**Hand-over after the visit: bench taping machine**

The customer is a contract assembler who packs connectors, shields and small coils into embossed carrier tape. Many of the parts have no flat top for a vacuum nozzle. They want a semi-automatic taping machine. An operator fills the pockets by hand. The machine moves the tape on, sticks a small film patch on each part so that a 4 mm nozzle can lift it, heat-seals the cover tape and winds the reel. It stops at a preset count, or when a part or patch is missing.

- Volume: 150 machines a year. Mid-priced: sound and repairable, without luxury.
- Tape: EIA-481, 8 to 88 mm wide, pitch 4 to 40 mm, pockets up to 16 mm deep. Peel force to the same standard.
- Pace: 3,000 pockets an hour when the operator keeps up.
- Empty carrier comes on reels 560 mm across and 125 mm wide, bore 25.4 mm, up to 5 kg. Full reels are 330 mm, bore 13 mm, up to 2.5 kg.
- Cover tape and film come on 76.2 mm cores. The film is 8 mm wide and 0.1 mm thick. The cover tape seals at 140 to 190 °C.
- Space on a plain bench, reels fitted: 2.8 m long, 700 mm deep, 850 mm high.
- Two people must be able to lift it: at most 60 kg without reels.
- Operators rest trays and forearms on the front edge: 100 N.
- Supplies: 220 V single phase and 5 bar air, in a dry assembly room. If the air fails, nothing hot may stay on the tape.
- Parts are static-sensitive.
- An emergency stop must be within the operator's reach, and fingers must be kept from hot and pressing parts.

We have our own milling, turning, grinding, sheet metal and welding. Regular suppliers do castings, mouldings, extrusions, rubber, gears, springs, heat treatment and coatings, and we buy drives, pneumatics and controls from catalogues.

---

**Where a 560 mm reel can go**

The supply reel sets the layout. Hung above the track it would save bench length. But 850 mm less 560 mm puts its rim at 290 mm, about 40 mm above a track at 250 mm, just where the hands work. So the machine is a straight line: supply reel on an arm at the right, hand filling in the middle, then patching, sealing, indexing and the take-up reel at the left. Over the reels that is 2,493 mm.

The base is a welded frame of folded 2.5 mm steel channels, 1,150 x 300 x 70 mm, on four levelling feet. The tape runs at 249 mm, which leaves room below for pockets, cylinders and valves. The take-up axis is at 168 mm, so a 330 mm reel clears the bench by only 3 mm. I accept that, because a higher reel needs a higher arm, but the feet must be set properly.

**One fixed edge**

Every tape has round sprocket holes along one edge. I fix the rear rail to that edge and move only the front rail, by 80 mm. Rails that close on a common centre would drag the pin wheel along at each change of width.

The front rail is 1,230 mm long and runs on two carriages 713.5 mm apart. With two separate knobs, one turn of difference on a 3 mm pitch screw puts the rail 3 mm out of parallel, and the tape has only 0.4 mm of play. So one knob turns both screws through a toothed belt, and a thumb screw locks each carriage. Both rails are milled 6061. In front, the tape slides mostly on a 1 mm stainless strip, which draws back for wide pockets.

The tables are 1.5 mm polished 304, earthed through the rails for the static-sensitive parts. A stud in the base's front earths the operator's wrist strap. Bearers of 12 x 20 mm carry the tables. With 100 N on the front edge and all of it on one bearer, the stress at its root is 100 x 198 / 800 = 25 MPa.

Four bearers stand under the front table and reach to its 10 mm fold. The fourth is there for the left corner. Without it that corner would reach 107 mm past the last bearer, and the fold alone would see 100 x 107 / 25 = 428 MPa, about twice the yield of 304.

**The same place every time**

A plain friction roller would need no pins, but 0.1 % of slip loses 1 mm in every metre, and the patch would wander off the part. A wheel with 50 pins at 4 mm pitch takes its position from the tape itself. It is hardened 420 stainless. A stepper drives it through a 24:40 belt, and at 3,200 steps a turn one step is 200 / 5,333 = 0.04 mm. A sprung polyurethane roller holds the tape on the pins. A lever lifts it 6 mm for threading and stays past dead centre.

The take-up reel cannot be geared to the wheel, because its winding diameter grows from 100 towards 330 mm. A gearmotor drives it through a felt clutch that slips at about 0.5 N m. At 38 rpm on the empty hub it takes up 200 mm/s, more than the wheel's 150 mm/s.

**Two hot lines**

Heated rollers suit tape that never stops, but here the operator pauses. I use two shoes that press and lift, one on each rail, so the seam follows the width. Each rib is 48 mm long. At 40 mm pitch that overlaps by 8 mm, where a 24 mm shoe would leave 16 mm open. The price is paid at 4 mm pitch, where each spot is pressed 12 times, so temperature and time must be set for that.

The shoes are H13 tool steel with a 100 W cartridge each. About 70 g of steel needs 0.07 x 460 x 170 = 5.5 kJ to reach 190 °C, roughly a minute before losses. A 16 mm cylinder pulls each shoe down with 0.5 x 151 = 75 N, less up to 20 N for the lift spring. That spring still pushes with 11 N at the top, so a shoe rises without air. A sliding wedge stops the rib at the tape's thickness.

**Cutting and placing in one stroke**

At 3,000 an hour a pocket has 1.2 s. I allow 0.4 s to index, 0.35 s down and 0.25 s up, 1.0 s in all. Cutting the film at one side and swinging the patch across would add two more moves, and 0.15 s for each already makes 1.3 s. So the film runs over a die above the pocket. A hollow punch cuts the patch, holds it by vacuum and presses it on the part in one 16 mm stroke.

The patch is 5 mm across, for the 4 mm nozzle. In film 0.1 mm thick the gap must be tiny: the punch is 4.99 mm, its bush 5.00 and the die 5.01. Punch and die are hardened, ground O1. The punch's head floats in its retainer, so only the bush guides it. A sprung anvil under the pocket gives 1.5 mm. The whole station slides to the middle of each tape. One fibre sensor checks the part before the punch, another the patch after it.

**Making and building 150 a year**

This volume doesn't pay for moulds or casting dies. Most plates and blocks are milled from 6061 bar, shafts turned, levers and strips laser-cut from 304, and hubs and film rollers turned from acetal. The steel frame and cabinet are welded, then powder-coated. Flat parts keep plain outlines and few set-ups. Motors, cylinders, lead screws, bearings, heaters and all controls are bought.

The base comes first, with feet, air set and both width units. Then follow the rear rail as datum, the front rail, the index drive, the take-up, the seal heads and the tables. The patch station and the pocket sensor are next, then the cabinet. The supply arm and the reels go on last.

**Check against the brief**

What this list still asks for isn't in the model that follows. Every miss below holds up its release, and so does static.

- Space: met, though the take-up reel clears the bench by only 3 mm. It is 2,493 mm long, of 2,800 allowed, and 759 mm high, of 850. At 88 mm tape the front table moves out, and the depth is 614 mm, of 700. The cabinet's rear door needs about 280 mm more while it is open.
- Mass: met on paper. My budget is 46 kg, but from volumes and catalogue weights I expect about 53 kg with wires, against the limit of 60. It must be weighed.
- Width and pitch: met, 8 to 88 mm and 4 to 40 mm. At pitches of 20 and 40 mm the pocket sensor's nearest seat is 4 mm off the pocket's centre, so its arm must be swung on its pillar to make that up.
- Pocket depth: met by the track, which takes 16 mm, with 25 mm free, but not yet by the anvil, which is drawn for 8 mm. The anvil's 12 mm spring serves pockets up to 10 mm deep, but a 16 mm pocket leaves only 8.8 mm. So each machine must also come with anvils for deeper pockets, which aren't in the model yet. They have a spring 6.5 mm long under a head of at least 2.3 mm. That spring has the same wire and turns and is 11.5 mm long when free. It pushes with 0.95 x 5 = 4.8 N, and the 1.5 mm of travel ends at 5 mm, before it closes at 3.6 mm.
- Reels and cores: met. 50 N at 97.5 mm on the 12 mm supply spindle gives about 35 MPa. The 25 mm tube behind it sees 50 x 435 / 1,042 = 21 MPa even without its brace. The take-up arbor sees about 11 MPa with the widest reel. The weakest of these steels, the arbor's 303, yields at about 190 MPa.
- Patch for a 4 mm nozzle: met at 5 mm, in pockets larger than that. Missed on 8 mm tape and at 4 mm pitch, where every pocket is smaller and needs a smaller punch, bush and die. At 4 mm pitch the pocket is also shorter than this nozzle is wide, so which nozzle does the buyer use there?
- Pace: 3,600 an hour by the time budget, to be tested with real seal times.
- Supplies: met. The mains parts are made for 230 V, and at 220 V a heater still gives 91 W. The air parts work at 5 bar.
- Peel force, and sealing at 140 to 190 °C at full pace: to be tested on each cover tape.
- Stop at count, missing part or missing patch: provided for by the controller and both sensors, to be tested.
- Front edge: met on paper, and to be tested. A bearer takes the 100 N at 25 MPa, about a tenth of its yield, and its M6 screw sees 100 x 198 / 10 = 2 kN, against about 9 kN of preload. The left corner stands 14 mm past its bearer, and 100 N on 50 mm of plain sheet there gives 100 x 14 / 18.75 = 75 MPa. Midway across the widest gap, 258 mm, the fold and 30 mm of sheet together see 100 x 258 / 4 / 41 = 157 MPa, against a yield of about 210. At the right corner, 46 mm past its bearer, they see 112 MPa. At full width 100 N tips with 19 N m against more than 60 N m from the machine's weight.
- Air failure: springs lift shoes and punch. To be tested with warm, sticky tape.
- Static: met only in part. Tables and rails are earthed, and so is the stud for the operator's wrist strap, but there is no ioniser against charge from the cover tape and film. An ioniser must cover the tape from the punch to the shoes, and it adds to the price. Where it can stand clear of film, cover tape and hoses, and how it is supplied, has to be worked out.
- Emergency stop: met, with one on the cabinet and a corded box at the operator's hand. Nothing runs without the box plugged in.
- Fingers: missed. Caps cover the heads and a guard stands before the front leads, but the shoes' sides can be touched. The 18 mm gap under the punch retainer closes to 2 mm and can crush a finger. So can the gap between the tool plate and the cylinder, which closes just as far when the punch rises, and the one under the stop yoke, which is open at the back and sides and closes from 24 to 8 mm, and to nothing under its stop screw. Before sale all three gaps and both seal heads need fixed guards that leave only the tape's path and the setting screws open. How they fit round the punch's moving vacuum hose, and when the heads close up for 8 mm tape, has to be worked out.
- Price: not costed, so a middling price isn't shown. Parts and hours must be priced, and the buyer asked for a target.

design.py (build123d, millimetres) builds the pieces and their assembly, and ends with product, the parts list, where each made piece names the folder of its shop programs. Its other words: bodies: what moves as one, the first standing still; joins: how the copies of a body hold; joints: a tree, each at 0 in the pose drawn; stops: copies that meet at the end of a range; loops: pins that close a linkage; couples: gears, screws, belts and cables; followers: pushed along until they touch; springs: their two ends; order: each copy with the way it comes from, and how far; show: about six seconds of the product at work; carries: the load of its use; yearly: how many are made in a year; spec: the ratings, loads, sizes and flows of such a product; drives: what moves each axis; tools: tool points with their payload; unit: two parts of one bought reducer or screw; harnesses: wires and cables with their ends, holds and runs, cut to length. Part 1 of 10:

FILE: design.py
"""Semi-automatic carrier tape taping machine with a film patch station.

The tape runs toward -x. y = 0 is its rear (sprocket) edge, z = 0 the bench.
"""
import math
from collections import namedtuple
from functools import partial

from build123d import *


UP, DOWN, FRONT, BACK, LEFT, RIGHT = (0, 0, 1), (0, 0, -1), (0, -1, 0), (0, 1, 0), (-1, 0, 0), (1, 0, 0)
ORIGIN = (0, 0, 0)
CUT = Mode.SUBTRACT

# ---- Screws, by thread size
PIPE, PIPE_DEEP = 9.73, 8  # G1/8 air ports
CLEARANCE = {3: 3.4, 4: 4.5, 5: 5.5, 6: 6.6, 8: 9, 12: 13}
WIDE_CLEARANCE = {5: 6, 6: 7}  # where a screw must make up for the welded frame's tolerance
COUNTERBORE = {3: 6, 4: 8, 5: 10, 6: 11}
PITCH = {3: 0.5, 4: 0.7, 5: 0.8, 6: 1, 8: 1.25, 12: 1.75, PIPE: 0.907}
TAP_DRILL = {3: 2.5, 4: 3.3, 5: 4.2, 6: 5, 8: 6.8, 12: 10.2, PIPE: 8.8}
WASHER = {4: (9, 4.3, 0.8), 5: (10, 5.3, 1), 8: (16, 8.4, 1.6)}  # outside, bore, thickness
CAP_HEAD = {3: 5.5, 4: 7, 5: 8.5, 6: 10}
CAP_KEY = {3: 2.5, 4: 3, 5: 4, 6: 5}
LOW_KEY = {3: 2, 4: 2.5, 5: 3, 6: 4}
NUT = {3: (5.5, 2.4), 4: (7, 3.2), 5: (8, 4.7), 6: (10, 5.2), 8: (13, 4), 12: (18, 10.8)}  # across flats, height; M8 is a thin nut
CLINCH = {4: (5.4, 7.9), 5: (6.4, 8.7)}  # a clinch nut's shank and body
TOOTHED_WASHER = (8, 4.3, 0.5)  # DIN 6798 A for M4: outside, bore, thickness
THUMB_L = 20

# ---- Holes and fits
DRILL_POINT, LEAD_IN = 118, 0.5
RUN_OUT = 3  # pitches of core hole under a blind thread
FLAT = 0.5  # depth of the flat under a set screw
SLIP, CLOSE = 0.05, 0.04  # what a shaft is under its hole
PRESS, BUSH_PRESS, RING_PRESS = 0.02, 0.03, 0.01  # a seat under its pin or bearing; a bush over its seat; a shaft over its bearing's bore

# ---- Base
BASE_L, BASE_W, BASE_H = 1150, 300, 70
BASE_FRONT, BASE_LOW = -140, 145
BASE_END, BASE_BACK, BASE_Y = BASE_L / 2, BASE_FRONT + BASE_W, BASE_FRONT + BASE_W / 2
BASE_MID, DECK_Z = BASE_LOW + BASE_H / 2, BASE_LOW + BASE_H
BEAM_T, BEAM_FLANGE = 2.5, 30
OPENING = BASE_W - 2 * BEAM_FLANGE
DECK_T = 5
DECK_X = (BEAM_FLANGE - BASE_END, -110)
BRIDGE_X = (-45, 65)  # about the right width unit
WINDOW_X, WINDOW_Y = (-494, -420), (-127, 38)  # for the seal cylinders
DECK_PORTS = [(-465, 110), (-135, 90)]  # for cables and air tubes
HOSE_GLAND_AT, HOSE_LANES = (-400, 60), [(-2.3, 4), (-2.3, -4), (4.6, 0)]  # it holds three hoses clear of the width pulley
DECK_PORT_D, DECK_EARTHS = 30, [(-300, 100), (-150, 38), (-165, -70)]  # earth studs under the deck: from the cabinet, to the rear and to the front rail
FOOT_X, FOOT_Y = 558, 132  # from the middle of the base
FOOT_D, FOOT_H, FOOT_PAD, FOOT_TOP = 62, 15, 3, 165
FOOT_BLOCK, FOOT_BLOCK_H = 22, 12
OUTRIGGER_W, OUTRIGGER_H, OUTRIGGER_L, OUTRIGGER_TAP = 15, 20, 120, 12  # flat bar on edge
GAUGE_X, GAUGE_D, GAUGE_CASE = (-157, -58), 58, 42
REGULATOR_X, REGULATOR_NECK = (-243, 28), 30
STRAP_X, STRAP_STUD_L = 200, 10  # earthed press stud for the operator's wrist strap
LOOM_CLIPS, LOOM_D = [(-297, -35, -90), (-297, 32, -90), (-350, 78, 0)], 9.5  # x, y and turn; they carry the valves' cables over the width belt
REED_CLIPS = [(-200, 106, 180), (-330, 106, 180)]
TRUNK_CLIP, TRUNK_D = (-412, 84, 0), 11  # it takes the pull off all that goes up through the cabinet's floor

# ---- Air set
AIR_TUBE, FITTING_H, FITTING_THREAD = 6, 19, 6
MANIFOLD_AT, MANIFOLD_L, MANIFOLD_W, MANIFOLD_T, MANIFOLD_SCREWS = (-235, 0), 106, 60, 25, [(-44, -25), (44, 25)]
GALLERIES, GALLERY_Z = (-16, 0, 16), -15  # exhaust, supply, exhaust
SIDE_PORT_Z, SIDE_PORT_DEEP = -6.5, 6  # M5, from the rear face into each valve's supply
VALVES, VALVE_W, VALVE_L, VALVE_H = [19 * (k - 1.5) for k in range(4)], 18, 60, 27
SUPPLY_GALLERY_L = MANIFOLD_L / 2 - VALVES[2] + 4
VALVE_OUTLET, VALVE_SCREWS, VALVE_GLAND = 9.5, [(-5.5, -24), (5.5, 24)], (0, -76, -41)
PORT_D, PORT_RING, PORT_SEAT = 6, (10, 1.5), (13, 1.15)
FILTER_X, FILTER_SCREWS, FILTER_W, FILTER_AXIS, FILTER_Z, FILTER_PORT_Z = -235, (-17, 17), 40, 30, (-55, -20), -38
SHUT_OFF_L, SHUT_OFF_D, SHUT_OFF_SLEEVE, SHUT_OFF_TRAVEL = 42, 12, (5, 25), 7

# ---- Carrier tape, EIA-481, 24 wide
TAPE_W, TAPE_T, TAPE_RANGE = 24, 0.3, (8, 88)
HOLE_D, HOLE_PITCH, HOLE_Y = 1.5, 4, -1.75
POCKET_Y = HOLE_Y - 11.5
POCKET_PITCH, POCKET_L, POCKET_W, POCKET_DEEP = 12, 7, 16, 8
COVER_W, FILM_W, WEB_T = 21.3, 8, 0.1
TAPE_START = -627
TAPE_CREST, TAPE_SAG = (612, 120), (682, 349, 110)  # x and radius; x, z and radius

# ---- Track: a rail's y is counted outward from its inner face
RAIL, RAIL_LOW, LEDGE_DEEP = 25, 225, 1
RAIL_TOP = RAIL_LOW + RAIL
TAPE_Z = RAIL_TOP - LEDGE_DEEP
RAIL_X = (-574, 600)
TRACK_PLAY = 0.2  # each side of the tape
REAR_FACE, FRONT_FACE = -3.1, -23.3  # set 0.6 over the tape, they pass the widest pockets of EIA-481: 4.35 on 8 tape, 20.1 on 24
REAR_LEDGE, FRONT_LEDGE = TRACK_PLAY - REAR_FACE, TAPE_W + TRACK_PLAY + FRONT_FACE
NOSE_END, NOSE_W, NOSE_H, NOSE_R = -630, 3, 12, 5.5  # carries the front flange under the pinch roller
RAIL_SCREW_Y, ROD_NOTCH = 14, 10
SPACER_X, SPACER_D = (-400, -300, -150, 410, 560), 18
TABLE_T, TABLE_R, TAPE_LAP = 1.5, 6, 0.8
APRON_H, APRON_INSET, APRON_OUT = 10, 13, 4  # the front table's edge is folded down
TABLE_RIGHT = 512
FRONT_TABLE, REAR_TABLE = (700, 219), (626, 185)
FRONT_TABLE_SCREWS = [-176 + 222 * k for k in range(4)]
REAR_TABLE_SCREWS = [-95 + 195 * k for k in range(4)]
BEARER_X, BEARER_W, BEARER_H, BEARER_L = (-75, 195, 460), 12, 20, 150
FRONT_BEARER_X, FRONT_BEARER_L = (*BEARER_X, -168), 194  # the fourth carries the front table's left corner; all four reach to its fold
RAIL_EARTH = (10, 12)  # each rail's earth screw
STRIP_X, STRIP_L, STRIP_W, STRIP_T, STRIP_SCREWS = -265, 150, 16, 1, (-60, 0, 60)
LEDGE_X, LEDGE_W, LEDGE_OUT = (-425, RAIL_X[1]), 20, 1.7  # the ledge strip stands out of the front rail, and lies 2.4 under the tape's flange
LEDGE_SEAT, LEDGE_TAB = RAIL - LEDGE_DEEP - STRIP_T, ((520, 540), 33)  # the rail's top under it; its finger tab
LEDGE_SCREWS = [(x, TRACK_PLAY + TAPE_LAP - FRONT_LEDGE - STRIP_W / 2) for x in (-405, 560)]  # beyond edge strip and table
TRACK_DOWELS, TRACK_DOWEL = [(x, -RAIL_SCREW_Y) for x in (-390, 100, 550)], (3, 12)  # they keep the guide strip in line
ENTRY_X, ENTRY_D, ENTRY_L, ENTRY_GAP = 590, 12, 126, 0.7  # the rod holds the tape below the top of the track's walls
ENTRY_BOSS_D, ENTRY_BOSS_L, ENTRY_FLATS = 16, 19, ENTRY_D + 2 * ENTRY_GAP
ENTRY_NOTCH, ENTRY_FLARE = 11.5, 4  # across the rear rail, where it keeps the rod square, and the funnel before it
LIP_LEAD_L, LIP_LEAD_H, LIP_LEAD_W = 12, 1, 3  # lead-in under the tables' lips

# ---- Width setting
WIDTH_RANGE = (TAPE_RANGE[0] - TAPE_W, TAPE_RANGE[1] - TAPE_W)
BELT_PITCH, BELT_W, BELT_TAKE_UP = 3, 9, 1.5
BELT_BACK, BELT_ROOT, TOOTH_AT, TOOTH_R = 0.8, 0.38, 0.7, 0.85  # HTD 3M, from the pitch line
SMALL_TEETH, LARGE_TEETH = 24, 40
SMALL_R, LARGE_R = (teeth * BELT_PITCH / (2 * math.pi) for teeth in (SMALL_TEETH, LARGE_TEETH))
PULLEY_HUB, PULLEY_FLANGE, PULLEY_FACE = 7.5, 1.2, 10.3
PULLEY_MID = PULLEY_HUB + PULLEY_FLANGE + PULLEY_FACE / 2
WIDTH_SPAN = 713.5  # the idler takes up the last millimetre of the 1500 belt
WIDTH_X = (-349, -349 + WIDTH_SPAN)
LEAD_X, GUIDE_X, GUIDE_D, LEAD = -15, 15, 12, 3
LEAD_PLAY = 0.4  # between the bushes' flanges; the width is set toward the tape, and then locked
CARRIAGE_Y, CARRIAGE_W, CARRIAGE_H = (-30, 10), 60, 32
POST_T, POST_Y, POST_SCREWS = 8, (-45, -24), (-40, -30)  # the front rail's seat
POST_BACK, POST_STEP = 2, 43  # behind it the post runs on as a web, which passes under the rear rail
SLOT_W, SLOT_END = 10, POST_BACK - WIDTH_RANGE[0] + 2
FLANGED_BUSH_D, GUIDE_BUSH_D, LEAD_END_D, LEAD_PASSAGE = 12, 16, 8, 17
WIDTH_BLOCK_W, WIDTH_BLOCK_T, WIDTH_BLOCK_LOW, WIDTH_BLOCK_SCREWS = 56, 15, -14, (-20, 20)
WIDTH_FRONT, WIDTH_BACK = CARRIAGE_Y[0] - WIDTH_RANGE[1], CARRIAGE_Y[1] - WIDTH_RANGE[0]  # the blocks' inner faces are the stops
WIDTH_BLOCK_Y = (WIDTH_FRONT - WIDTH_BLOCK_T / 2, WIDTH_BACK + WIDTH_BLOCK_T / 2)
LEAD_NUT_D, LEAD_NUT_L, LEAD_NUT_Y = 22, 24, sum(CARRIAGE_Y) / 2
NIPPLE_Y, NIPPLE_THREAD, LEAD_SET_Y = LEAD_NUT_Y + 5, 5.5, LEAD_NUT_Y - 7
LEAD_SET_HOLE = (4.1, 2)  # the set screw stands in this hole of the nut, and takes its torque
CIRCLIP_Y, CIRCLIP_GROOVE, CIRCLIP_T = LEAD_NUT_Y + LEAD_NUT_L / 2, (23, 1.1), 1  # DIN 472; with the seat's shoulder it takes the nut's thrust
GUIDE_BUSH_L, GUIDE_BUSH_GAP, WIPER_L = 12, 8, 3  # a thumb screw between the bushes locks the carriage
BRIDGE_SLOT_W = 14  # leaves the welder 3 each way; the holes are drilled in the welded frame
WIDTH_PULLEY_Y, LEAD_END, KNOB_SHAFT_Y, KNOB_Y, KNOB_HOLE = 43, 80, 65, BASE_BACK + 2, 18
KNOB_SHAFT_D, KNOB_STUB, KNOB_SHAFT_SET = 16, 16, 7
TENSION_Y, TENSION_SCREWS = WIDTH_BACK + WIDTH_BLOCK_T, [(11, 20), (-11, 20)]  # the tension arm's pivot and clamp, on the right rear block
IDLER, IDLER_D, IDLER_BORE, IDLER_L = (-60, 13), 20, 5.1, 19.6

# ---- Index drive: places are (x, z) from the pin wheel's axis
PINS, PIN_H, PIN_ROOT, PIN_FLANK, GULLET_W = 50, 1, (1.1, 0.9), 12, 2.4  # a pin's root, along and across the tape
WHEEL_PITCH_R = PINS * HOLE_PITCH / (2 * math.pi)
WHEEL_R, WHEEL_W, WHEEL_HUB, WHEEL_L, WHEEL_SET = WHEEL_PITCH_R - TAPE_T / 2, 5, 24, 18, 12
INDEX_X, INDEX_Z = -609, TAPE_Z - WHEEL_R
INDEX_PLATE_T, INDEX_FRONT, INDEX_BACK = 12, -93, 28  # inner faces
INDEX_PLATE_X, INDEX_TOP, INDEX_FRONT_LOW, INDEX_BACK_LOW = (-36, -BASE_END - INDEX_X), 51, -54, -100
INDEX_BOLT_Y, INDEX_BOLT_Z = (INDEX_FRONT - INDEX_PLATE_T / 2, INDEX_BACK + INDEX_PLATE_T / 2), (169, 200)
INDEX_BOLT_D, INDEX_BOLT_L = 8, 10  # fitted shoulders: their four holes in the base are reamed through one jig after welding
REAR_NOSE_END, REAR_NOSE_Y, REAR_NOSE_H = INDEX_X - 7, 12, 18  # of the rear rail
RAIL_DOWEL, RAIL_DOWEL_Z = (6, 28), RAIL_TOP - REAR_NOSE_H / 2  # through the rear plate into that nose
INDEX_SHAFT_D, INDEX_SHAFT_Y = 12, (-150, 62)  # the pulleys' hubs are flush with its rear end
WHEEL_FLAT, PULLEY_FLAT = (REAR_FACE + WHEEL_SET - 5, REAR_FACE + WHEEL_SET + 5), (INDEX_SHAFT_Y[1] - 10, INDEX_SHAFT_Y[1])
BEARING_BORE, BEARING_D, BEARING_W, BEARING_SPLIT = 10, 26, 8, 15.1
BEARING_RELIEF, SHAFT_PASSAGE, PIN_PASSAGE = 21, 11, 16  # in the index plates
SLEEVE_PASSAGE = 17  # in the rear plate: a sleeve backs the inner ring while the shaft is pressed in
FLOATING_SEAT = (BEARING_D + 0.01, BEARING_W + 0.2)  # H7 in the front plate, which slides on and off its bearing
RELIEF_D, RELIEF_W = 9.5, 1.5  # beside the shaft's ground shoulders
MOTOR_DROP, MOTOR_PILOT, MOTOR_PITCH = 68.6, 38.1, 47.14  # the 234 belt's centre distance; NEMA 23 face
MOTOR_SCREWS = [(x * MOTOR_PITCH / 2, z * MOTOR_PITCH / 2 - MOTOR_DROP) for x in (-1, 1) for z in (-1, 1)]
HOUSING_Y, HOUSING_T, HOUSING_ROOM = INDEX_BACK + INDEX_PLATE_T, 27, 23
HUB_NOTCH_W, HUB_NOTCH_DEEP = 30, 5  # drawn back, the housing drops past the large pulley's hub
HOUSING_W, HOUSING_Z, PULLEY_ROOM_D, BELT_ROOM_W = 66, (-MOTOR_DROP - 30, 31), 47, 39
HOUSING_SCREWS = [(x, z) for x in (-27, 27) for z in (-26, -9)]  # a key reaches them under the cabinet
PINCH_D, PINCH_CORE, PINCH_Y, TYRE_L = 34, 20, (-58, 7.5), 60
PINCH_L, PINCH_BORE, ROLLER_BUSH_D, ROLLER_BUSH_L = PINCH_Y[1] - PINCH_Y[0], 10, 12, 12
TYRE_GROOVE_D, TYRE_GROOVE = 31, (HOLE_Y - PINCH_Y[0] - 1.25, HOLE_Y - PINCH_Y[0] + 1.25)  # clears the pins
PINCH_Z = WHEEL_R + TAPE_T + WEB_T + PINCH_D / 2
LEVER_T, LEVER_W, FRONT_LEVER_Y, REAR_LEVER_Y, LINK_Y = 4, 14, -92.5, 8, 12.5
PIVOT, RELEASE, BAR_D, PIN_D = (28, 43), (14, -39), 8, 5
TAIL, BAR_BODY, BAR_PLAY = (-31, 50), 12, 0.5  # axle and pivot bar are thicker between their journals
AXLE_JOURNAL, PIVOT_BODY = REAR_LEVER_Y - PINCH_Y[0] + BAR_PLAY, (FRONT_LEVER_Y + LEVER_T + BAR_PLAY - INDEX_FRONT, REAR_LEVER_Y - BAR_PLAY - INDEX_FRONT)
CRANK_L, CRANK_ANGLE, RELEASE_TURN = 18, 50, 85  # the crank ends 23 degrees past dead centre, where the pinch spring keeps the roller 6 up
CRANK_PIN = tuple(Vector(RELEASE) + Vector(CRANK_L, 0).rotate(Axis.Z, CRANK_ANGLE))[:2]
LINK_W, LINK_KNEE = 10, (TAIL[0], -26)  # the link bends round the pin wheel's hub
CRANK_STOP_D, CRANK_STOP_AT = 6, 16
CRANK_STOP = tuple(Vector(RELEASE) + Vector(CRANK_STOP_AT, (LEVER_W + CRANK_STOP_D) / 2).rotate(Axis.Z, CRANK_ANGLE + RELEASE_TURN))[:2]
SPRING_POST, PINCH_SPRING_Y = (-14, 12), 20.5
BAR_SLEEVE_D, BAR_SLEEVE_BORE, BAR_SLEEVE_L = 12, 8.1, 15.5
HANDLE_ANGLE, HANDLE_L, HANDLE_W, HANDLE_T, HANDLE_HUB, GRIP_AT = 149, 80, 12, 4, 18, 56
HANDLE_Y = INDEX_FRONT - INDEX_PLATE_T - BAR_SLEEVE_L - 0.5
HANDLE_PIN = (3, 16)

# ---- Take-up; the reel has the 13 bore and key slot of EIA-481
TAKEUP_X, ARM_Z = -1038, 146
ARM_RISE, ARM_CRANK, ARM_CRANK_R = 22, (-925, -885), 20  # behind the reel the outer arm rises, and the rim runs 3 above the bench
TAKEUP_Z = ARM_Z + ARM_RISE
REEL_D, REEL_HUB, REEL_BORE, REEL_GAP, REEL_FLANGE = 330, 100, 13, 25.4, 2
REEL_W = REEL_GAP + 2 * REEL_FLANGE
REEL_BACK = (REEL_W - TAPE_W) / 2
REEL_WINDOW_R, REEL_WINDOW, REEL_TURN = 129, 58, 83
ARM_H, ARM_T = 55, 8
ARM_LAP_Y = INDEX_BACK - ARM_T
ARM_CLIPS, CLIP_REACH, CLIP_CABLE, CLIP_FOOT = [(-845, 4), (-700, 4)], 10, 5, 2  # for the motor's cable
INNER_ARM_X, OUTER_ARM_END = (-880, -600), -808
ARM_SCREWS = [(INDEX_X + x, z) for x in (-25, 3) for z in (-15, 15)]
LAP_SCREWS = [(x, z) for x in (-865, -823) for z in (-18, 18)]  # from behind
ARBOR_D, ARBOR_L, DRIVE_FLANGE_D, DRIVE_FLANGE_T, DRIVE_PIN_R, DRIVE_PIN_D = 12.7, 102, 45, 8, 8.75, 2  # long enough for the collar in front of a reel of 88 tape
DRIVE_TIP = (1.4, 4)  # the pin's tip enters the narrowest key slot of EIA-481, 1.5
REEL_COLLAR_D, REEL_COLLAR_BORE, REEL_COLLAR_L = 20, 12.4, 8  # a soft ring that is pushed on and pulled off by hand

# ---- Seal heads: y outward from the rail's inner face, z from its underside
SEAL_X, SEAL_LIFT = -450, 8
SEAL_SETTING, SETTING_SCREW, SETTING_SPRING_L = (-1, 3.5), (12, 8), 20  # a screw moves each head inward, onto the cover tape's edge
SETTING_STOP, SETTING_STOP_L, SETTING_SCREW_OUT = (-12, 8), 20, 10  # a shoulder screw keeps the head on its pins when that screw is out
SEAL_BASE_L, SEAL_BASE_Y, SEAL_BASE_H = 70, (RAIL + SEAL_SETTING[1], 55), 44
SEAL_LEDGE_Z, TOWER_W, TOWER_GAP = 30, 20, 13  # a tower for each ball bush stands on the ledge, with the lift spring between them
SEAL_FOOT_W, SEAL_FOOT_Y, SEAL_FOOT_Z = 30, (8.5, 38), (-7, -0.5)  # reaches under the rail and carries the cylinder
WEDGE_X, WEDGE_HEAD, WEDGE_ANGLE, WEDGE_SCREW, WEDGE_TRAVEL = (-30, 21), (1, 43), 5, (11, 36.5), 3  # slid along the ledge, the wedge sets the stroke for tapes 0.2 to 0.6 thick
DOG_X, DOG_SCREWS, DOG_LANDS, SEAL_SINK = (-24, -4), (-15, -8), 34, 0.1  # the rib sinks so far into the hot tapes before the dog lands on the wedge
GUARD_X, GUARD_LEGS, GUARD_T, GUARD_Z, GUARD_NOTCH, GUARD_SCREWS = -517, (27, 30), 2, (1, 42), (11, 20), [(18, 7), (18, 17)]  # before the front head's hot leads
CROSS_PINS, CROSS_PIN, CROSS_PIN_DEEP, CROSS_PIN_PLAY = [(-29, 7), (29, 7)], (6, 40), 14, (0.1, 0.03)  # the one beside the setting screw guides the head, the other keeps it level
SEAL_ANVIL_T, SEAL_ANVIL_SCREWS, SEAL_BAY_L = 8, (-10.5, 10.5), 48.6  # the anvil moves with the shoe, in a bay of the rail
SEAL_ANVIL_Z = RAIL - LEDGE_DEEP - SEAL_ANVIL_T / 2
SEAL_STEP_Y, SEAL_STEP_Z, SEAL_ANVIL_SUNK = 31, SEAL_ANVIL_Z - SEAL_ANVIL_T / 2, 6  # the anvil's seat, cut in one set-up with those of the ball bushes; its screws' heads
SEAL_BAY_Z = SEAL_STEP_Z - 0.2
SEAL_GUIDES, SEAL_GUIDE_Y, SEAL_GUIDE_D, SEAL_GUIDE_L = (-23, 23), 41, 8, 40
BALL_BUSH_D, BALL_BUSH_L, GUIDE_PASSAGE, GUIDE_PASSAGE_L, SPRING_POCKET, SEAL_SPRING_Z = 15, 24, 10, 31, 11, 24
SEAL_ROD_Y, SEAL_CYLINDER_L, SEAL_ROD_OUT = 23, 45, 14.5
ROD_NOTCH_Y, PULL_ROD_Z = SEAL_ROD_Y - SEAL_SETTING[1], SEAL_FOOT_Z[0] + SEAL_ROD_OUT
PULL_ROD_D, PULL_STUD, PULL_RELIEF = 8, 8, 3
PULL_FLATS, PISTON_FLATS = (7, 8), (6, 4)  # for spanners: across and long
SEAL_CYLINDER_HOLES = [(x, y) for x in (-9, 9) for y in (-9, 9)]
RIB_Z, RIB_W, RIB_H, RIB_ROOT = RAIL - LEDGE_DEEP + TAPE_T + WEB_T + SEAL_LIFT, 0.5, 1.6, 0.5
SHOE_L, SHOE_W, SHOE_H, SHOE_SCREWS = 48, 13, 17, (-10, 10)
SHOE_Z, HEATER_D, HEATER_Z, PROBE_Z = RIB_Z + RIB_H, 6.5, 5, 13
HEATER_SCREW_X, HEATER_END = 15, 25  # the screw lies beside the pull rod, away from the end where the leads leave
LEVELLING_SCREWS = (-20, 20)  # they push against the shoe's two screws, and set its rib flat on the anvil
INSULATOR_T, CARRIER_T, CARRIER_L, CARRIER_W = 3, 8, 64, 52
CARRIER_Z = SHOE_Z + SHOE_H + INSULATOR_T
CAP_L, CAP_W, CAP_T, CAP_Y, CAP_SCREWS = 66, 52, 6, 29, (-23, -9)
LEAD_ARM_Y, LEAD_ARM_W, LEAD_ARM_T, LEAD_ARM_SCREWS = 18.5, 10, 2, (-28, -18)  # under the carrier
LEAD_CLIP_X, LEAD_CLIP_D = -58, 7.5  # grips the leads of heater and thermocouple, and strokes with them
RESTRICTOR_SCREWS, RESTRICTOR_TAIL, RESTRICTOR_PORTS = [(51, 17), (51, 25)], 3, [(-7, 35, 58.5), (-7, 35, 67.5)]  # its hoses leave to the back, clear of the cover tape

# ---- Unwinders
SPINDLE_D, SPINDLE_SEAT, HUB_BORE, CORE_D, CORE_SEAT = 12, 8, 12.2, 76.2, 76
SPINDLE_R, SPINDLE_FLAT = (SPINDLE_D - SLIP) / 2, 5  # the flat keys the brake disc and seats the lock screw
CORE_RING, CORE_GROOVE_W = (73, 2), 2.65  # the O-ring that grips a roll
FLANGE_T, BRAKE_D, BRAKE_T, FELT_T, BRAKE_SPRING_L = 3, 40, 2, 2, 15  # brakes
BRAKE_L = FELT_T + BRAKE_T + BRAKE_SPRING_L
LOCK_COLLAR_D, LOCK_COLLAR_L, LOCK_SCREW_AT, LOCK_SCREW_L = 45, 22, 15, 45
COVER_X, COVER_Z, COVER_FLANGE_D, COVER_ROLL_D, COVER_TIP, COVER_LOCK_ANGLE = -677, 582, 234, 132, -137, -42
COVER_GAP, COVER_DISC_D, COVER_DISC_T, COVER_SPIGOT = 21.5, 118, 4, 2.5  # two hubs take rolls from 5.4 to 81.5 wide between them
BRACKET_DEEP, BRACKET_H, BRACKET_LEG_T, BRACKET_LEG_L, BRACKET_SCREWS = 30, 26, 8, 139, (-27, -130)
COVER_ROD_X, COVER_ROD_TIP, ROD_BOSS_D, ROD_BOSS_L, ROD_COLLAR_D, ROD_COLLAR_L = -380, -195, 25, 62, 25, 10
ROD_SEAT, ROD_SCREW_Z = 20, 32
GUIDE_PIN_X, GUIDE_PIN_D, GUIDE_POST_Y, GUIDE_POST_H, GUIDE_POST_SCREW = -372, 12, (3, 20), 28, 12
GUIDE_POST_X, POST_GRIP = (-9, 18), 22  # the grip is what lies under the screw's head
GUIDE_COLLAR_D, GUIDE_COLLAR_L = 18, 5  # one at each edge of the cover tape
GUIDE_PIN_Z = RAIL_TOP + 0.3 + GUIDE_COLLAR_D / 2  # the thickest tape and the front rail pass under the collars
GUIDE_PIN_Y = (-91, 22)  # for the widest cover tape
SUPPLY_X, SUPPLY_Z, SUPPLY_D, SUPPLY_Y, SUPPLY_TIP, SUPPLY_LOCK_ANGLE = 1010, 479, 560, (-90, 35), -135, 63
CARD_T, SUPPLY_CORE, SUPPLY_BORE, COIL_D = 5, 160, 25.4, 460
SIGHT_SLOT, SIGHT_W, SIGHT_ANGLE = (109, 217), 46, 241
PAPER_Y, PAPER_BEND, PAPER_END = -72, (1470, 310, 695), (823, 52)  # the loose end of the paper between the layers
RETAINER_D, RETAINER_L, RETAINER_SCREW, SUPPLY_HUB_L = 88, 36, 25, 16
RETAINER_T, RETAINER_BOSS, SUPPLY_HUB_T, SUPPLY_SPIGOT_D, SUPPLY_SPIGOT_L = 8, 38, 6, SUPPLY_BORE - 0.2, 20
TUBE, TUBE_T, SUPPLY_ARM_Y, SUPPLY_ARM_Z = 25, 1.5, 92.5, 141
BRACE_FOOT, BRACE_ANGLE = 608, 32
ARM_PLATE_T, ARM_PLATE_W, ARM_PLATE_Z = 6, 72, (123, 212)
ARM_BOLTS = [(SUPPLY_ARM_Y + y, BASE_MID + z) for y in (-25, 25) for z in (-12, 20)]
SUPPLY_BEAM = (SUPPLY_X - BASE_END - ARM_PLATE_T, 0, 45)  # length and both mitres
SUPPLY_POST = (SUPPLY_Z - TUBE / 2 - SUPPLY_ARM_Z, -45, 0)  # behind the reel
SUPPLY_BRACE = ((SUPPLY_X - TUBE / 2 - BRACE_FOOT) / math.cos(math.radians(BRACE_ANGLE)), 90 - BRACE_ANGLE, -BRACE_ANGLE)
SUPPLY_BOSS_Y = (SUPPLY_Y[1] + SUPPLY_HUB_L + BRAKE_L, SUPPLY_ARM_Y + TUBE / 2)

# ---- Take-up drive behind the reel: places are (x, z) from the arbor's axis
MODULE, PRESSURE_ANGLE, BACKLASH, ROOT_R, PINION_TEETH, CLUTCH_TEETH = 1, 20, 0.08, 0.35, 28, 44
PINION_X = MODULE * (PINION_TEETH + CLUTCH_TEETH) / 2
ARBOR_BEARING_D, ARBOR_BEARING_SPLIT, ARBOR_SHOULDER, ARBOR_PASSAGE, ARBOR_RELIEF = 28, 17.1, 16, 23, 11.5  # two 6001 bearings
RING_SPACER_L, RING_SPACER_BORE = 6, 12.1
ARBOR_SEAT_L = 2 * BEARING_W + RING_SPACER_L
CASE_X, CASE_R, CASE_T, CASE_ROOM, GEAR_ROOM_D, PINION_ROOM_D = (-ARM_H / 2, 58), 6, 45, 20, 49, 34
CASE_SCREWS, CASE_DOWELS, CASE_DOWEL = [(x, z) for x in (-22, 52) for z in (-22, 22)], [(25, -22), (38, 22)], (4, 12)
LID_T, LID_PASSAGE = 6, 20
GEAR_MOTOR_Y, GEAR_MOTOR_PCD, GEAR_MOTOR_BOSS, GEAR_MOTOR_SHAFT = ARM_LAP_Y + CASE_T + LID_T, 28, 22, 8
GEAR_MOTOR_SCREWS = [(x * GEAR_MOTOR_PCD / 8 ** 0.5, z * GEAR_MOTOR_PCD / 8 ** 0.5) for x in (-1, 1) for z in (-1, 1)]
CLUTCH_W, PINION_W, PINION_HUB, PINION_L, PINION_SET = 8, 9, 18, 16.5, 11.5
CLUTCH_JOURNAL, CLUTCH_BUSH_D, CLUTCH_SLEEVE_L = 16, 18, CLUTCH_W - 0.2
CLUTCH_Y = ARM_LAP_Y + ARBOR_SEAT_L + RING_SPACER_L + BRAKE_T + FELT_T + CLUTCH_W / 2  # the middle of both gears
CLUTCH_ENDS = (CLUTCH_Y - CLUTCH_W / 2 - FELT_T - BRAKE_T, CLUTCH_Y + CLUTCH_W / 2 + FELT_T + BRAKE_T)
CLUTCH_SPRING_L = 16  # 57 N on two felts: the reel slips at 0.5 N m
CLUTCH_NUT_Y = CLUTCH_ENDS[1] + CLUTCH_SPRING_L
CLUTCH_THREAD, CLUTCH_RELIEF = (CLUTCH_NUT_Y - 5, CLUTCH_NUT_Y + 16), (6.2, 2.5)  # M8, from and to; its relief's diameter and width

# ---- Patch station: places are from the punch's axis at the film's level
PUNCH_X, FILM_Z = -237, 257
PUNCH_D, PUNCH_GAP, PUNCH_TIP, PUNCH_STROKE = 5, 0.01, 7, 16
PUNCH_SHANK, PUNCH_SHOULDER, PUNCH_BLEND, PUNCH_HEAD = 8, 39, 1.2, (11, 4)
PUNCH_BORE, SHANK_BORE, SHANK_BORE_L, PUNCH_CENTRE = 2, 3, 24, 2.5
PUNCH_BUSH_D, PUNCH_BUSH_L, BUSH_PASSAGE = 10, 16, 11  # ISO 8978
PUNCH_BUSH_SEAT = PUNCH_BUSH_D + 0.02  # the bush is bonded in, centred on the die by a setting pin, and keeps its bore
PUNCH_RECESS = (PUNCH_HEAD[0] + 1, PUNCH_HEAD[1] + 0.1)  # the head floats in it, so the bush alone guides the punch
HEAD_DOWEL, BLOCK_DOWELS, CYLINDER_DOWELS = (4, 16), [(-22, 21), (22, 21)], [(0, 107), (0, 197)]  # they line the cylinder up with the bush
DOWEL_SLOT = 1  # the second dowel of cylinder and die stands in a slot, which is so much longer than wide
FILM_PASSAGE, FILM_FENCE = 3, 6  # height and rear wall of the film's way, which is open to the front
SEAL_SEAT, VACUUM_BORE = (6, 0.75), 2.5  # for an O-ring 4 x 1
PUNCH_SPRING_POCKET, PUNCH_SPRING_Z = 10, 16  # the springs hold the punch up when the air fails
HEAD_Y, HEAD_T, HEAD_W, HEAD_TOP = 16, 12, 80, 205
HEAD_BACK = HEAD_Y + HEAD_T
HEAD_EARS_W, HEAD_EARS_Z = 114, (-3, 36)  # they carry the film rollers
DIE_L, DIE_T, GUIDE_BLOCK_H = 56, 4, 42
GUIDE_BLOCK_SCREWS = [(x, z) for x in (-22, 22) for z in (10, 32)]
DIE_SCREWS, DIE_DOWELS, DIE_DOWEL_D = [(-10, 10), (10, 10)], [(-17, 10), (17, 10)], 3
DIE_CLEARANCE = WEB_T / 10  # each side of the punch: in a wider gap the film is drawn down, not cut
DIE_HOLE = PUNCH_D - PUNCH_GAP + 2 * DIE_CLEARANCE
DIE_LAND, DIE_RELIEF, DIE_RELIEF_R = 8, 1.2, 3  # the film's glue meets only the land round the hole
DIE_SHEAR = 4  # degrees; the slanted land cuts a third of the patch's rim at a time, with 105 N
RETAINER_Z, HOLDER_Z, TOOL_PLATE_Z, CYLINDER_Z, YOKE_Z, YOKE_T = 60, 66, 88, 101, 239, 8
HOLDER_W, HOLDER_SCREWS, VACUUM_Z = 24, (-13, 13), 77
CYLINDER_W, TWIN_RODS, CYLINDER_SCREWS, CYLINDER_PORTS = 72, (-23, 23), (126, 185), [(-7, 145), (7, 185)]
CYLINDER_GROOVES, CYLINDER_HOLES = (-28, -10, 10, 28), [(-32.5, 153), (32.5, 153)]
REED_L, REEDS = 22, list(zip(CYLINDER_GROOVES[2:], (157, 157 + PUNCH_STROKE)))  # groove and height of the switches for down and up
STOP_H, STOP_SCREWS, STOP_SLOT, STOP_SCREW_L = 10, [(-9, 7), (9, 7)], [(0, 17), (0, 24)], 50
STOP_W, STOP_BACK, STOP_WALL_T, STOP_WALL_H, STOP_SLOT_W, YOKE_L, YOKE_W = 28, 12, 4, 32, 8, 76, 16
FILM_ROLLER_X, FILM_ROLLER_D, FILM_ROLLER_BORE, FILM_ROLLER_L = (-47, 47), 36, 8.1, 29.6
FILM_GROOVE_D, FILM_GROOVE = 34, (11.6, 20)  # from the roller's rear face; it keeps the film under the punch
FILM_ROLLER_Z = FILM_GROOVE_D / 2 + 2  # the film's tension lifts its sticky side off the die
HEAD_POST_X, HEAD_POST_T, HEAD_POST_SCREWS, HEAD_FOOT_SCREWS = (-9, 31), 12, (55, 115), (85, 115)
HEAD_LEG_Y, HEAD_LEG_TOP, HEAD_POST_Z = (70, 130), 112, (2, 140)  # the post reaches over the rear rail
HEAD_FOOT_Z, HEAD_FOOT_T, HEAD_SLOTS, HEAD_SLOT_Y = DECK_Z - FILM_Z, 9, (-29, 51), 90
HEAD_FOOT_X, HEAD_SLOT_ENDS = (-40, 62), (81, 121)
HEAD_FOOT_Y, TONGUE_W, TONGUE_TIP = (68, 138), 16, -10  # the tongue reaches under the rear rail
ANVIL_D, ANVIL_STEM, ANVIL_H = 8, 6, TAPE_Z - POCKET_DEEP - TRACK_PLAY - DECK_Z - HEAD_FOOT_T
ANVIL_TRAVEL, ANVIL_SPRING_L = 1.5, 12  # the patch is pressed on with the spring's 5 to 6 N
ANVIL_SCREW_Z, ANVIL_FLAT, ANVIL_FLAT_Z = HEAD_FOOT_T / 2, 1.9, (-6, 1)  # a screw's tip in a flat of the stem keeps the anvil down
DIP_L, DIP_FLOOR_L, DIP_DEEP, DIP_R = 48, 24, 2.5, 6  # the ledges dip at the punch, so that the tape gives with the anvil
ANVIL_BAY_W, ANVIL_BAY_DEEP, ANVIL_BAY_H = 10, 12, 22  # in the rails, which close over the anvil on narrow tape
WINDER, SPOOL_D, SPOOL_L, SPOOL_Y, SPOOL_SET = (-81, 114), 32, 52, 26, 8
SPOOL_SEAT, WASTE_D, FLUTES, FLUTE_R, FLUTE_W, FLUTE_L, FLUTE_TURN = 16, 42, 3, 13, 9, 31, 30
WINDER_PLATE_X, WINDER_PLATE_Z, WINDER_PLATE_T = (-114, -18), (15, 188), 8
WINDER_BACK = HEAD_BACK + WINDER_PLATE_T
WINDER_PLATE_SCREWS = [(-30, 70), (-30, 160)]
WINDER_PILOT, WINDER_SHAFT, WINDER_MOTOR_SCREWS = 22, 5, [(x, z) for x in (-15.5, 15.5) for z in (-15.5, 15.5)]  # NEMA 17 face
EJECTOR, EJECTOR_PORT, EJECTOR_SCREWS, EJECTOR_FLANGE, EJECTOR_INLET = (-77, 63), 10, [(-14, 10), (14, 10)], 5, (-22, -4, 8)
FIBRE_PORT, FIBRE_PORT_D = (-81, 87), 8  # the patch sensor's fibre passes the winder plate
VACUUM_SWITCH, SWITCH_SCREWS, SWITCH_FOOT_Z = (-72, 214), (-10, 10), 177
SWITCH_BRACKET_W, SWITCH_BRACKET_T, SWITCH_BRACKET_ENDS = 32, 2, (-44, 8)
SWITCH_PORT = (18, 8, 13)  # M5, for the elbow that turns the punch's hose past the cylinder's rods
CHECK_ARM, FIBRE_L = (-8 * POCKET_PITCH, 23), 40
CHECK_SLOT = (-108, -80)  # the arm is set to a whole number of pockets from the punch
SENSOR_X, SENSOR_Y, CHECK_ARM_W, CHECK_ARM_T = PUNCH_X + 9 * POCKET_PITCH, sum(GUIDE_POST_Y) / 2, 16, 12
PILLAR_FLATS, PILLAR_H, PILLAR_STUD, PILLAR_TAP = 10, 50, 8, 10
SENSOR_ARM_W, SENSOR_ARM_T, SENSOR_ARM_L, SENSOR_ARM_DROP = 12, 2, 71, 42
SENSOR_BLOCK_X, SENSOR_BLOCK_Z, SENSOR_BLOCK_T, SENSOR_STEP = (-19, 6), (26, 47), 12, (-5, 36)  # from the pillar's foot; the head stands on the step, one pocket on
SENSOR_CLAMP_Z, SENSOR_DROP, SENSOR_FACE = 42, 10, POCKET_Y - SENSOR_BLOCK_T / 2 - SENSOR_ARM_T
SENSOR_SEATS = [SENSOR_X - k * POCKET_PITCH for k in range(3)]  # the pillar's places for other pitches
SENSOR_SLOT = (-8, 31)  # the head is set over the pockets of each tape
FILM_REEL, FILM_FLANGE_D, FILM_ROLL_D, FILM_DISC_D, FILM_TIP, FILM_LOCK_ANGLE = (155, 174), 176, 116, 84, -80, -51
FILM_GAP, FILM_DISC_T = 8.2, 4
FILM_DISC_GROOVE, FILM_DISC_HOLES = (74, 2.5, 0.8), (5, 60, 125)  # the groove's circle, width and depth; the holes' size, circle and turn
FILM_ARM_H, FILM_ARM_T, FILM_ARM_SCREWS = 35, 12, (14, 32)

# ---- Cabinet: places are from the middle of its lower front edge
CAB_X, CAB_Y, CAB_W, CAB_H, CAB_D = -515, 92, 300, 382, 200
CAB_T, FLOOR_T, CAB_RETURN = 1.5, 3, 20
CORNER_X, CORNER_T, CORNER_H, CORNER_MITRE = (-7, 13.5), 10, 50, 10  # blocks in the upper front corners, from their holes
SCREEN_AT, SCREEN_SIZE, SCREEN_CUT, SCREEN_VIEW = (39, 252), (198, 142), (188, 132), (182, 98)
SCREEN_LAMP = (70, 61)
SCREEN_SOCKETS, SCREEN_SOCKET_Z = (-48, 48), -24  # serial and 24 V, in its underside
THERMOSTATS, THERMOSTAT_CUT = [(-102, 281), (-102, 158)], 45

BUTTONS, BUTTON_HOLE, BUTTON_TRAVEL = [(9, 105), (87, 105)], 22.3, 4
EMERGENCY_AT, EMERGENCY_TRAVEL, LEGEND_T = (84, 230), 5, 1  # on the left wall
GROMMET_HOLE, FLOOR_GROMMET = 20, (DECK_PORTS[0][0] - CAB_X, DECK_PORTS[0][1] - CAB_Y)
LEAD_GLAND_AT, LEAD_GLAND_D, LEAD_GLAND_L = (-82, 104), 25, 26  # in the front wall, for the seal heads' leads
LEAD_LANES, LEAD_SLEEVE = [(0, 4.6), (0, -4.6)], 8  # each head's sleeve has a hole of that gland's insert
GLAND_D, GLAND_L, FLOOR_GLANDS = 12, 21, [(-88, 165), (65, 88)]  # for the index motor's and the speed controller's cable
WINDER_GLAND_AT, SENSOR_GLAND_AT = (100, 168), (88, 42)  # in the right wall, before the open ends of two ducts
SENSOR_GLAND_D, SENSOR_LANES, SENSOR_CABLE = 16, [(-2.6, 0), (2.6, 0)], 4
CAB_SCREW_X, CAB_SCREW_Y = (-15, 115), (23, 163)  # the front pair goes in from under the deck
SPEED_UNIT_Z, SPEED_UNIT_SCREWS = 58, [(25, 25), (75, 25)]
SPEED_KEYS, SPEED_KNOB = [(-65 + 16 * k, -4) for k in range(3)], (16, 28)
SPEED_SOCKETS, SPEED_SOCKET_Y, SPEED_UNIT_L = {"supply": (-18, 3), "motor": (-45, 2)}, -25, 100  # x and poles, in its back
SPEED_LAMPS, SPEED_SCREWS = [(-65 + 11 * k, 10) for k in range(4)], [(-46, 46), (-8, 46)]
AMPLIFIER, AMPLIFIER_SCREWS = (26, 316), (-30, 21)
AMP_X, AMP_L, AMP_T, AMP_DECK, AMP_SHOULDER = (-16, 16), 80, 12, -10, (3, 27)  # in the unit's frame, whose -x is the front
AMP_COVER, AMP_WAISTS, AMP_BOOT, AMP_FIBRES = (-22, 28), (-13, 15), (10, 37), (-6, 6)
AMP_DISPLAYS, AMP_KEYS, AMP_LEVER, AMP_FERRULE = (-6, 7), (-17.5, 18, 23.5), -31, 4
INLET, INLET_CUT, INLET_SCREWS = (162, 80), (27.5, 47.5), (-20, 20)  # on the left wall
INLET_PINS = {"L": (7, -15), "PE": (0, -11), "N": (-7, -15)}  # IEC 60320 C14
PEDAL, DESK_STOP = (120, 80), (120, 50)  # sockets there for the foot pedal and for the operator's emergency stop box
STOP_BOX_AT = (160, 270)  # put by behind the base; at work it stands at the operator's hand, on its 1.7 m of cord
STOP_BOX_W, STOP_BOX_H, STOP_BOX_GLAND, STOP_PLUG_L, STOP_CORD = 68, 53, (54, 0, 18), 38, 5
DRIVER_Y, DRIVER_Z, DRIVER_SIZE, DRIVER_SCREWS = 155, (182, 310), (76, 122, 26), (-56, 56)  # inside that wall
DRIVER_SOCKETS = {"motor": (-24, 4), "supply": (-4, 2), "pulse": (16, 4)}  # height and poles
RELAYS, RELAY_SCREWS, RELAY_TERMINAL = [(-115, 45), (-115, 118)], (-23.8, 23.8), (13.5, 23, 18)
EARTH_STUDS, DOOR_STUD = [(-62, 178), (30, 140), (-38, 178)], (-112, 190)  # on the floor: inlet, earth terminal, door; in the door next to its hinges
DOORWAY_W, SILL_H, DOOR_LAP = CAB_W - 2 * CAB_RETURN, 11, 8
DOOR_SEAL_T, DOOR_Y = 3, CAB_D + 2  # the lock squeezes the seal by a third
STIFFENER_X, STIFFENER_W, STIFFENER_H, STIFFENER_L = (-90, 90), 20, 10, 320
VENT, VENT_PITCH, VENT_COUNT = (44, 3.5), (56, 10), (3, 5)
HINGE_AT, HINGE_Z, HINGE_D, HINGE_L, HINGE_PIN, HINGE_PIN_L = (-149, CAB_D + 7), (70, 312), 10, 60, 6, 16
LOCK_AT, LOCK_D = (112, 191), 16
INTERLOCK_AT, INTERLOCK_SCREWS, PLUNGER_Z, PLUNGER_L, PLUNGER_RANGE = (70, 167.5), (-18, 18), 14, 38, (-1.5, 4.5)  # the shut door leaves its switch travel to spare
FLOOR_NUTS = [(x, y + dy, 0) for x, y in RELAYS for dy in RELAY_SCREWS] + [(INTERLOCK_AT[0] + x, INTERLOCK_AT[1], 0) for x in INTERLOCK_SCREWS]

# ---- Mounting plate, seen through the door: places are from its middle
PANEL_AT, PANEL_SIZE, PANEL_T, PANEL_POST_D = (28, 60, 192), (200, 356), 2, 10
PANEL_POSTS = [(x, y) for x in (-70, 70) for y in (-171, 171)]
PLATE_PORTS, PLATE_PORT_D, DUCT_PORT_D = (TRUNK_D, 8.5), 15, 21  # bores of the grommets behind the two lower ducts, and the holes for them
DIN_X, DIN_Y, DIN_L, DIN_H, DIN_SCREWS = -12.5, (65, -85), 172, 7.5, (-60, 60)
DUCT_W, DUCT_H, DUCT_T, DUCT_SILL, DUCT_SLOT, DUCT_PITCH = 25, 60, 1.5, 10, 8, 12
DUCT_Y, DUCT_L = (-150, -20, 150), PANEL_SIZE[0] - DUCT_W
RISER_X, RISER_L = DUCT_L / 2, DUCT_Y[-1] - DUCT_Y[0] + DUCT_W  # the upright duct
PANEL_NUTS = [(DIN_X + x, y, -PANEL_T) for x in DIN_SCREWS for y in DIN_Y + DUCT_Y] + [(RISER_X, y, -PANEL_T) for y in DUCT_Y]
# rail devices: width, height, depth, height of the front, depth of the shoulders, depths of the wire entries
SUPPLY_UNIT, PLC, BREAKER, CONTACTOR = (40, 125, 113, 110, 100, 42), (90, 100, 70, 50, 47.5, 30), (35.6, 85, 68, 45, 44, 24), (18, 85, 60, 45, 44, 18, 36)
TERMINAL, MAINS_TERMINAL = ((width, 47.7, 42, 33, 31.5, 17, 25, 9) for width in (3.5, 5.2))
LIMITER, FUSE_TERMINAL, END_STOP = (22.5, 100, 100, 70, 60, 30), (6.2, 58, 48, 36, 31.5, 17), (8, 45, 30, 30, 22)
TERMINALS, FUSES, ENTRY_PITCH = 14, (2, 5, 2.5), 7.5  # the fuses in A: controls, stepper drivers, valves and take-up
CLAMP_DEEP, FINE_PITCH, POLE_PITCH = 6, 5, BREAKER[0] / 2  # keeps fingers from the wires' ends; clamps of PLC and limiter, and of the breaker
# ---- Plugs, lugs and tie mounts
HEADER_PITCH, HEADER_W, HEADER_DEEP = 5.08, 15.4, 8  # socket for a pluggable terminal block
D_SUB = (17, 8.4, 6)  # mouth of a 9-pin D-sub socket
STUD_FLANGE, LUG_T = 1, 0.8  # a ring lug lies between the stud's bare flange and its toothed washer
MOUNT_W, MOUNT_H = 19, 5
BUTTON_CLAMPS = (-32, -42)

# ---- The deck's tapped holes, by thread size
DECK_TAPS = {5: [(PUNCH_X + x, POCKET_Y + HEAD_SLOT_Y, 0) for x in HEAD_SLOTS],
             4: [(MANIFOLD_AT[0] + x, MANIFOLD_AT[1] + y, 0) for x, y in MANIFOLD_SCREWS],
             3: [(x, y, 0) for x, y, _ in [*LOOM_CLIPS, *REED_CLIPS, TRUNK_CLIP]]}


# ======== Features that the pieces share

def at(point, way=UP, spin=0):
    """A place whose z points along way; where way is level, its y points up."""
    across = RIGHT if abs(way[2]) > 0.999 else Vector(UP).cross(Vector(way))
    return Location(Plane(point, across, way)) * Rot(0, 0, spin)


def slant(angle):
    """The way that lies angle above +x, seen from the front."""
    return (math.cos(math.radians(angle)), 0, math.sin(math.radians(angle)))


def on_face(y, places):
    """Points (x, z) laid on the upright face at y."""
    return [(x, y, z) for x, z in places]


def about(size, middle=0):
    return (middle - size / 2, middle + size / 2)


def block(xs, ys, zs, mode=Mode.ADD):
    """A box between the given faces."""
    with Locations((sum(xs) / 2, sum(ys) / 2, sum(zs) / 2)):
        Box(*(abs(b - a) for a, b in (xs, ys, zs)), mode=mode)


def patch(us, vs, r=0, mode=Mode.ADD):
    """A rectangle in a sketch, between the given edges."""
    with Locations((sum(us) / 2, sum(vs) / 2)):
        w, h = abs(us[1] - us[0]), abs(vs[1] - vs[0])
        RectangleRounded(w, h, r, mode=mode) if r else Rectangle(w, h, mode=mode)


def bar(a, b, width, mode=Mode.ADD):
    """A round-ended bar in a sketch, from centre a to centre b."""
    with Locations(((a[0] + b[0]) / 2, (a[1] + b[1]) / 2)):
        SlotCenterToCenter(math.dist(a, b), width, rotation=math.degrees(math.atan2(b[1] - a[1], b[0] - a[0])), mode=mode)


def bosses(d, points, way, length, mode=Mode.ADD):
    with Locations(*[at(p, way) for p in points]):
        Cylinder(d / 2, length, align=(Align.CENTER, Align.CENTER, Align.MIN), mode=mode)


def holes(d, points, way, depth):
    """Drilled, reamed or, at a thread's major diameter, tapped holes."""
    bosses(d, points, way, depth, CUT)


def cones(d, end_d, points, way, depth):
    with Locations(*[at(p, way) for p in points]):
        Cone(d / 2, end_d / 2, depth, align=(Align.CENTER, Align.CENTER, Align.MIN), mode=CUT)


def drill_point(d):
    return d / 2 / math.tan(math.radians(DRILL_POINT / 2))


def drilled(d, points, way, depth):
    """Blind holes that end in the drill's point."""
    holes(d, points, way, depth)
    cones(d, 0, [Vector(p) + Vector(way) * depth for p in points], way, drill_point(d))


def tapped(m, points, way, depth):
    """Blind threads, with the core hole running on under them."""
    holes(m, points, way, depth)
    drilled(TAP_DRILL[m], points, way, depth + RUN_OUT * PITCH[m])


def ream_drill(d):
    return round(d - (0.1 if d < 4 else 0.2 if d < 13 else 0.5), 1)


def seats(d, points, way, depth):
    """Reamed or bored holes with a lead-in."""
    holes(d, points, way, depth)
    cones(d + 2 * LEAD_IN, d, points, way, LEAD_IN)


def blind_seats(d, points, way, depth):
    """The reamer stops short of the drill's point."""
    seats(d, points, way, depth)
    drilled(ream_drill(d), points, way, depth + 1)


def counterbored(m, points, way, depth, sunk):
    holes(CLEARANCE[m], points, way, depth)
    holes(COUNTERBORE[m], points, way, sunk)


def countersunk(m, points, way, depth):
    holes(CLEARANCE[m], points, way, depth)
    cones(2.24 * m, m, points, way, 0.62 * m)


def turned(start, *steps, bore=0, edge=0, lead=0):
    """A stepped round body along z from start; each step is (diameter, z of its end). edge chamfers both ends, lead both mouths of the bore."""
    outline, z = [(bore / 2 + lead, start)], start
    for d, end in steps:
        outline += [(d / 2, z), (d / 2, end)]
        z = end
    if edge:
        first, last = steps[0][0] / 2, steps[-1][0] / 2
        outline[1:2] = [(first - edge, start), (first, start + edge)]
        outline[-1:] = [(last, z - edge), (last - edge, z)]
    with BuildSketch(Plane.XZ, mode=Mode.PRIVATE) as section:
        Polygon(*outline, (bore / 2 + lead, z), *([(bore / 2, z - lead), (bore / 2, start + lead)] if lead else []), align=None)
    revolve(section.sketch, Axis.Z)


def shaft_flat(d, zs):
    """A flat on the +y side of a shaft along z."""
    block(about(d), (d / 2 - FLAT, d), zs, CUT)


def spanner_flats(across, length, end):
    """Two flats that run down from the upper end of a rod along z."""
    for side in (-1, 1):
        block(about(2 * across), (side * across / 2, side * across), (end - length, end), CUT)


def hexagon(flats, z, height, mode=Mode.ADD):
    with BuildSketch(Plane.XY.offset(z), mode=Mode.PRIVATE) as section:
        RegularPolygon(flats / 2, 6, major_radius=False)
    extrude(section.sketch, height, mode=mode)


def ring(d, bore, length, edge=0):
    with BuildPart() as piece:
        turned(0, (d, length), bore=bore, edge=edge)
    return piece.part


def collar(d, bore, length, m, screw_at):
    """A ring with a tapped hole along +x."""
    with BuildPart() as piece:
        turned(0, (d, length), bore=bore, edge=0.5)
        holes(m, [(0, 0, screw_at)], RIGHT, d)
    return piece.part


def header(place, poles):
    """The socket of a pluggable terminal block: its mouth lies at place, its poles along x."""
    with Locations(place):
        Box(poles * HEADER_PITCH + 0.4, HEADER_W, 2 * HEADER_DEEP, mode=CUT)
